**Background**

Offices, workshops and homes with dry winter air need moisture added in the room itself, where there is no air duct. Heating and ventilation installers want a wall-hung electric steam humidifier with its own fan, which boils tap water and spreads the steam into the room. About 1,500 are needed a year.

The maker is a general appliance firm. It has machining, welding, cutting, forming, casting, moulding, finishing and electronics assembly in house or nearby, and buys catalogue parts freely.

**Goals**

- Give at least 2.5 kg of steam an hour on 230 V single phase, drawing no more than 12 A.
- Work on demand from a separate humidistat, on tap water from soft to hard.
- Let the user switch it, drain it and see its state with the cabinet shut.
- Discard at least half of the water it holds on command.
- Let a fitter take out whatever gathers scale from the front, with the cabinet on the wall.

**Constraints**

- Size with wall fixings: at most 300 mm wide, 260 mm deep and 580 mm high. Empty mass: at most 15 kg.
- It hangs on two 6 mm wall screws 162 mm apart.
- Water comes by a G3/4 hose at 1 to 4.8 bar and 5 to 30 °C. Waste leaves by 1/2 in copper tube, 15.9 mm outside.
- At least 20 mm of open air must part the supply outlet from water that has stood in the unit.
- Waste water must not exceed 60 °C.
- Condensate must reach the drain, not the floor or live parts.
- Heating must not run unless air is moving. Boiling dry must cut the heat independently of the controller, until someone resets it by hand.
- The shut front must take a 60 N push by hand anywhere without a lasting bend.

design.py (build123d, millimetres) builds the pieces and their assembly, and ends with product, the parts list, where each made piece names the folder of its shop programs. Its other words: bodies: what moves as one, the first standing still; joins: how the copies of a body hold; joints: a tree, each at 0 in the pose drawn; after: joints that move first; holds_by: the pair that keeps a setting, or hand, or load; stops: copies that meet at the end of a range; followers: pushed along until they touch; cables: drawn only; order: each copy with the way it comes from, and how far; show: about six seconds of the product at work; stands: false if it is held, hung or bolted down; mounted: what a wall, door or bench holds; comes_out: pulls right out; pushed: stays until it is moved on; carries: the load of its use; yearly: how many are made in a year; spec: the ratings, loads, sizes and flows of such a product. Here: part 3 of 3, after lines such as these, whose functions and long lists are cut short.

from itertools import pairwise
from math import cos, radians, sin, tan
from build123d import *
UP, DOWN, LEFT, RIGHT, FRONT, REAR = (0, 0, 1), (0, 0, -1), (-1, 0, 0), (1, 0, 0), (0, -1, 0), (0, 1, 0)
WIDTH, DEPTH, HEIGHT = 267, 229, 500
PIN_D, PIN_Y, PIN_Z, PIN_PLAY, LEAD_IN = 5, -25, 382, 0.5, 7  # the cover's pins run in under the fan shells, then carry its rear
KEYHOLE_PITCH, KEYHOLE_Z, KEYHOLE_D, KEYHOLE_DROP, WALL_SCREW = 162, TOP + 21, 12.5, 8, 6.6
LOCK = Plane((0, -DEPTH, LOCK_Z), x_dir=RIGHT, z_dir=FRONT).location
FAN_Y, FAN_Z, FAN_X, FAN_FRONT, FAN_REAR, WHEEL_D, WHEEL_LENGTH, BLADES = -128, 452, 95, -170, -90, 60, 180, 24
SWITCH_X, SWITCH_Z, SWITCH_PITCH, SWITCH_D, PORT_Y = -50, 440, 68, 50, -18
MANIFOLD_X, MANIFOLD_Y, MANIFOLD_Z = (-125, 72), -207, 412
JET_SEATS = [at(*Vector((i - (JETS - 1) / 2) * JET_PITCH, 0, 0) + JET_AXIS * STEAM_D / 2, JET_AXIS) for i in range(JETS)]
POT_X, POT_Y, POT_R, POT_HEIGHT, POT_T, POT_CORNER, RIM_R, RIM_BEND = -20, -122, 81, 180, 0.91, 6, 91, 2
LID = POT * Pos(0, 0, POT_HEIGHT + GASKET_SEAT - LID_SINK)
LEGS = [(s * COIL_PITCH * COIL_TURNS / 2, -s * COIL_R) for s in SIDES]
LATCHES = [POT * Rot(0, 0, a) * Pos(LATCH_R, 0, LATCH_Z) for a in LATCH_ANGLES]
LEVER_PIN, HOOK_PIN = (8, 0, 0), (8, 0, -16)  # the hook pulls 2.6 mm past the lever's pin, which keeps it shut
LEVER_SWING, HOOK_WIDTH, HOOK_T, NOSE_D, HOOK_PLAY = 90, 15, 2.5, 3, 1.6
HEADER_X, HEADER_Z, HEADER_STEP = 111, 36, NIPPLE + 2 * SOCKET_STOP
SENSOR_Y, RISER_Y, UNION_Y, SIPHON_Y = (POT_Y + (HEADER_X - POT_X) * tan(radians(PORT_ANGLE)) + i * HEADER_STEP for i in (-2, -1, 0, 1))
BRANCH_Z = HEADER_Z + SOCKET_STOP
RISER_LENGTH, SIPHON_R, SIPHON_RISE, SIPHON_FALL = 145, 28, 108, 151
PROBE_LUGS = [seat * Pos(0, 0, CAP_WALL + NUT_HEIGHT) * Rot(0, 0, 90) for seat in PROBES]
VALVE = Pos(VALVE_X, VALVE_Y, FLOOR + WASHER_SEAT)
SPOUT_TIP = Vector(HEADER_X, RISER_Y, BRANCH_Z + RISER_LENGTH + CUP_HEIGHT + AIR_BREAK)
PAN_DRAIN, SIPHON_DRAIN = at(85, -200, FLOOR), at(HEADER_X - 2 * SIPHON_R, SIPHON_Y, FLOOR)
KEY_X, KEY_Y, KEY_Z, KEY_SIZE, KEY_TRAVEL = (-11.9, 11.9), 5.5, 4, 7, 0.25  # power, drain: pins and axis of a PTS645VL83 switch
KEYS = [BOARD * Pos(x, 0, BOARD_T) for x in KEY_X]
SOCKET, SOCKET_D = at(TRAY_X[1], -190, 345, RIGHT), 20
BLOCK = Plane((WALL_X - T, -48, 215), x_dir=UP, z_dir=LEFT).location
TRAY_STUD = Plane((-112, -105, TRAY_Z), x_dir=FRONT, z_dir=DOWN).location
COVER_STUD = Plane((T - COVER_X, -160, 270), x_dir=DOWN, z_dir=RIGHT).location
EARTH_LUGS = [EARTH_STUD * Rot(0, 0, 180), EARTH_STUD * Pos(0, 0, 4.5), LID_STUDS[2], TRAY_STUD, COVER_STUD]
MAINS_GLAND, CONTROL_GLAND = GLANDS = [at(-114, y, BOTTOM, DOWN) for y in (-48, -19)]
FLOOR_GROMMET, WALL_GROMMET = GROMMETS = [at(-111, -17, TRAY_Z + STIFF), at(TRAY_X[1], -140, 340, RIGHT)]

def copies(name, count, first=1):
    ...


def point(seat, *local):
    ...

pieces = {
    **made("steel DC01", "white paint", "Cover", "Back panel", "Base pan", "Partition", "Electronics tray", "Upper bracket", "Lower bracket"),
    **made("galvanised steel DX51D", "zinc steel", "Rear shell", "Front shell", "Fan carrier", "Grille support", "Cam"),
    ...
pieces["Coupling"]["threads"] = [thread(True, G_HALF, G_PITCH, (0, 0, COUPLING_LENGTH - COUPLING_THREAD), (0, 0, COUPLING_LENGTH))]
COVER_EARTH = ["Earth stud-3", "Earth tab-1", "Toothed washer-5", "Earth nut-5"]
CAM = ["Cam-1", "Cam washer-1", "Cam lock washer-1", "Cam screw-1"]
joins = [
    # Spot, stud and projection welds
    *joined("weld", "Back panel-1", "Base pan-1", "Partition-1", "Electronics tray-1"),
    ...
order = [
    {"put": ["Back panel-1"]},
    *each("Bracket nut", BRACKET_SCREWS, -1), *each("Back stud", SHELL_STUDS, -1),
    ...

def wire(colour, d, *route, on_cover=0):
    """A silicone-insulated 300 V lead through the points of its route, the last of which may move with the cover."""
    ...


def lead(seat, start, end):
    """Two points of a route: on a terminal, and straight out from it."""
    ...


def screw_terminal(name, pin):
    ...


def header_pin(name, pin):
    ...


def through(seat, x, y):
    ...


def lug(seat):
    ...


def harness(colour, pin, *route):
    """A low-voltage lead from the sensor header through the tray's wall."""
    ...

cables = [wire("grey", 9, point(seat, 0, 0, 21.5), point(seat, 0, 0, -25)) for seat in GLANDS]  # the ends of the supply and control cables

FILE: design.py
for s, colour, supply, heater in ((1, "brown", 1, 2), (-1, "blue", 3, 4)):
    block_y, leg = 6 * s, LID * Pos(LEGS[s > 0])
    cables += [
        wire(colour, 3, point(MAINS_GLAND, 2 * s, 0, -24), (-118, -48 + 7 * s, 90), (-118, -48 + 7 * s, 160), *lead(BLOCK, (-26, block_y, 6), (-9, block_y, 6))),
        wire(colour, 3, *lead(BLOCK, (9, block_y, 6), (28, block_y, 6)), *through(FLOOR_GROMMET, 2.6 * s, -1), (-95, -14, 322 + 2 * s),
             *screw_terminal("mains", supply)[::-1]),
        wire(colour, 3, *screw_terminal("mains", heater), (-70 + 5 * s, -30, 336), (-63 + 2 * s, -70, 334), (-63 + 2 * s, -140, 333),
             *lead(SOCKET, (3, 4 * s, -26), (3, 4 * s, -14))),
        wire(colour, 3, *lead(SOCKET, (0, 2 * s, 40), (0, 2 * s, 52)), (30, -180, 300), *lead(leg, (0, 0, 54), (0, 0, 34))),
        wire(colour, 2, (FAN_X + 13, FAN_Y + 28, FAN_Z + 3 * s), (FAN_X + 13, FAN_Y + 48, FAN_Z - 10), (80, -45, 385 + s), (-70, -16, 376 + s),
             (-98 + 2 * s, -5, 360), (-104 + 2 * s, -4, 346), (-112, -14, 338 + s), (-120, -62, 324 + s), *screw_terminal("fan", 2 if s > 0 else 1)[::-1]),
        wire("white", 1.6, *header_pin("air", 1 + (s > 0)), (-42 + s, -138, 362), (-46 + s, -60, 378), (SWITCH_X + 5.4 * s, -31, SWITCH_Z - 34),
             (SWITCH_X + 5.4 * s, -31, SWITCH_Z - 18)),
        harness("red", 3 + (s > 0), (-10, -132 + s, 300), *lead(LID * Pos(6.6 * s, 0, POT_T), (0, 0, 40), (0, 0, 22))),
        harness("black", 5 + (s > 0), (-12, -120 + s, 300), (-16 + s, -60, 275), (-5 + s, -14, 230), (10 + s, -14, 120),
                *lead(VALVE * Pos(-34, 5.4 * s, 0), (0, 0, 64), (0, 0, 48))),
        harness("yellow", 1 + (s < 0), (25, -135 + s, 310), (70, -150 + s, 305), (96, -174 + s, 268), *lug(PROBE_LUGS[s > 0])[::-1]),
    ]
for i, (name, pin) in enumerate((("humidistat", 1), ("humidistat", 2), ("alarm", 1), ("alarm", 2))):
    dx = 1.6 * i - 2.4
    cables.append(wire("white", 1.4, point(CONTROL_GLAND, dx, 0, -24), (-114 + dx, -12, 200), *through(FLOOR_GROMMET, dx, 3), (-116, -40, 314 + dx),
                       (-117, -125, 314 + dx), *screw_terminal(name, pin)[::-1]))

cables += [  # earth: supply to the chassis stud, stud to the heater socket, plug to the lid, tray to the cover's push-on tab
    wire("green", 3, point(MAINS_GLAND, 0, 2, -24), *lug(EARTH_LUGS[0])[::-1]),
    wire("green", 3, *lug(EARTH_LUGS[1]), (-110, -26, 190), *through(FLOOR_GROMMET, 0, -3.3), (-95, -20, 335), (-70, -70, 334), (-69, -145, 333),
         *lead(SOCKET, (-4, 0, -28), (-4, 0, -14))),
    wire("green", 3, *lead(SOCKET, (-3, 0, 40), (-3, 0, 50)), (32, -188, 280), (26, -180, 246), *lug(EARTH_LUGS[2])[::-1]),
    wire("green", 3, *lug(TRAY_STUD), (-112, -195, 250), (-112, -203, 130), (-114, -182, 100), (-116, -162, 130),
         *lead(COVER_STUD, (26, 0, 14), (12, 0, 7)), on_cover=6),
]

product = {
    "name": "Electric steam humidifier with fan module",
    "yearly": 1500,
    "pieces": pieces,
    "bodies": {"chassis": ["Back panel-1"], "cover": ["Cover-1", *copies("Guide pin", 2), *COVER_EARTH, "Lock body-1", "Lock nut-1"],
               "cam": ["Lock plug-1", *CAM], "wheel": ["Fan wheel-1"], "power key": ["Key-1"], "drain key": ["Key-2"],
               **{f"{part} {i}": [f"Latch {part}-{i}"] for i in (1, 2, 3) for part in ("lever", "hook")}},
    "joins": joins,
    "joints": [
        {"name": "cover", "type": "slide", "on": "chassis", "moves": "cover", "at": [0, PIN_Y, PIN_Z], "axis": FRONT, "range": [0, 260],
         "comes_out": True, "after": {"lock": 90}},
        {"name": "lock", "type": "hinge", "on": "cover", "moves": "cam", "at": point(LOCK), "axis": FRONT, "range": [0, 90],
         "holds_by": ["Lock plug-1", "Lock body-1"]},  # by the wafers, once the key is out
        {"name": "fan", "type": "hinge", "on": "chassis", "moves": "wheel", "at": [0, FAN_Y, FAN_Z], "axis": RIGHT},
        *[{"name": name, "type": "slide", "on": "chassis", "moves": name, "at": point(seat, 0, 0, KEY_Z), "axis": REAR, "range": [0, KEY_TRAVEL]}
          for name, seat in zip(("power key", "drain key"), KEYS)],
        *[{"name": f"lever {i}", "type": "hinge", "on": "chassis", "moves": f"lever {i}", "at": point(seat, *LEVER_PIN), "axis": -seat.y_axis.direction,
           "range": [0, LEVER_SWING], "after": {"lock": 90, "cover": 260}, "holds_by": [f"Latch hook-{i}", "Lid-1"]} for i, seat in enumerate(LATCHES, 1)],
        *[{"name": f"hook {i}", "type": "hinge", "on": f"lever {i}", "moves": f"hook {i}", "at": point(seat, *HOOK_PIN), "axis": seat.y_axis.direction,
           "range": [-5, LEVER_SWING]} for i, seat in enumerate(LATCHES, 1)],
    ],
    "stops": [{"joint": f"lever {i}", "at": end, "between": [f"Latch lever-{i}", f"Latch base-{i}"]} for i in (1, 2, 3) for end in (0, LEVER_SWING)],
    "followers": [{"joint": f"hook {i}", "between": [f"Latch hook-{i}", "Lid-1"], "pushed": True} for i in (1, 2, 3)],
    "cables": cables,
    "order": order,
    "show": [{"move": {"power key": KEY_TRAVEL}, "seconds": 0.3}, {"move": {"power key": 0}, "light": True, "seconds": 0.3},
             {"move": {"fan": 720}, "seconds": 1.4, "steady": True}, {"move": {"lock": 90}, "seconds": 0.7},
             {"move": {"cover": 260}, "seconds": 1.5}, {"move": {"fan": 1800}, "seconds": 2, "steady": True}],
    "carries": [{"on": ["Chamber-1"], "newtons": 70}],
    "spec": {"size": [WIDTH, DEPTH, None], "volts": 230, "watts": 2300, "hot": {"Heating element-1": 110},
             "loads": [{"in": "Chamber-1", "bar": 0.02}],  # open to the room; the head up to the cup's rim is the most it can see
             "mates": [["Fill valve-1", "G3/4"], ["Upper bracket-1", f"holes {KEYHOLE_PITCH}"]],
             "flows": [{"of": "water", "bar": 4.8, "in": point(VALVE, 0, 0, -12), "out": list(SPOUT_TIP + (0, 0, 2)), "bore": 5},
                       {"of": "water", "bar": 0.02, "in": [HEADER_X, RISER_Y, BRANCH_Z + RISER_LENGTH + 10], "out": point(SIPHON_DRAIN, 0, 0, -18), "bore": 12},
                       {"of": "steam", "bar": 0.01, "in": point(LID, 0, 0, -30), "out": point(Pos(0, MANIFOLD_Y, MANIFOLD_Z) * JET_SEATS[0], 0, 0, -2), "bore": 12}]},
    "stands": False,
    "mounted": ["Upper bracket-1", "Lower bracket-1"],
}
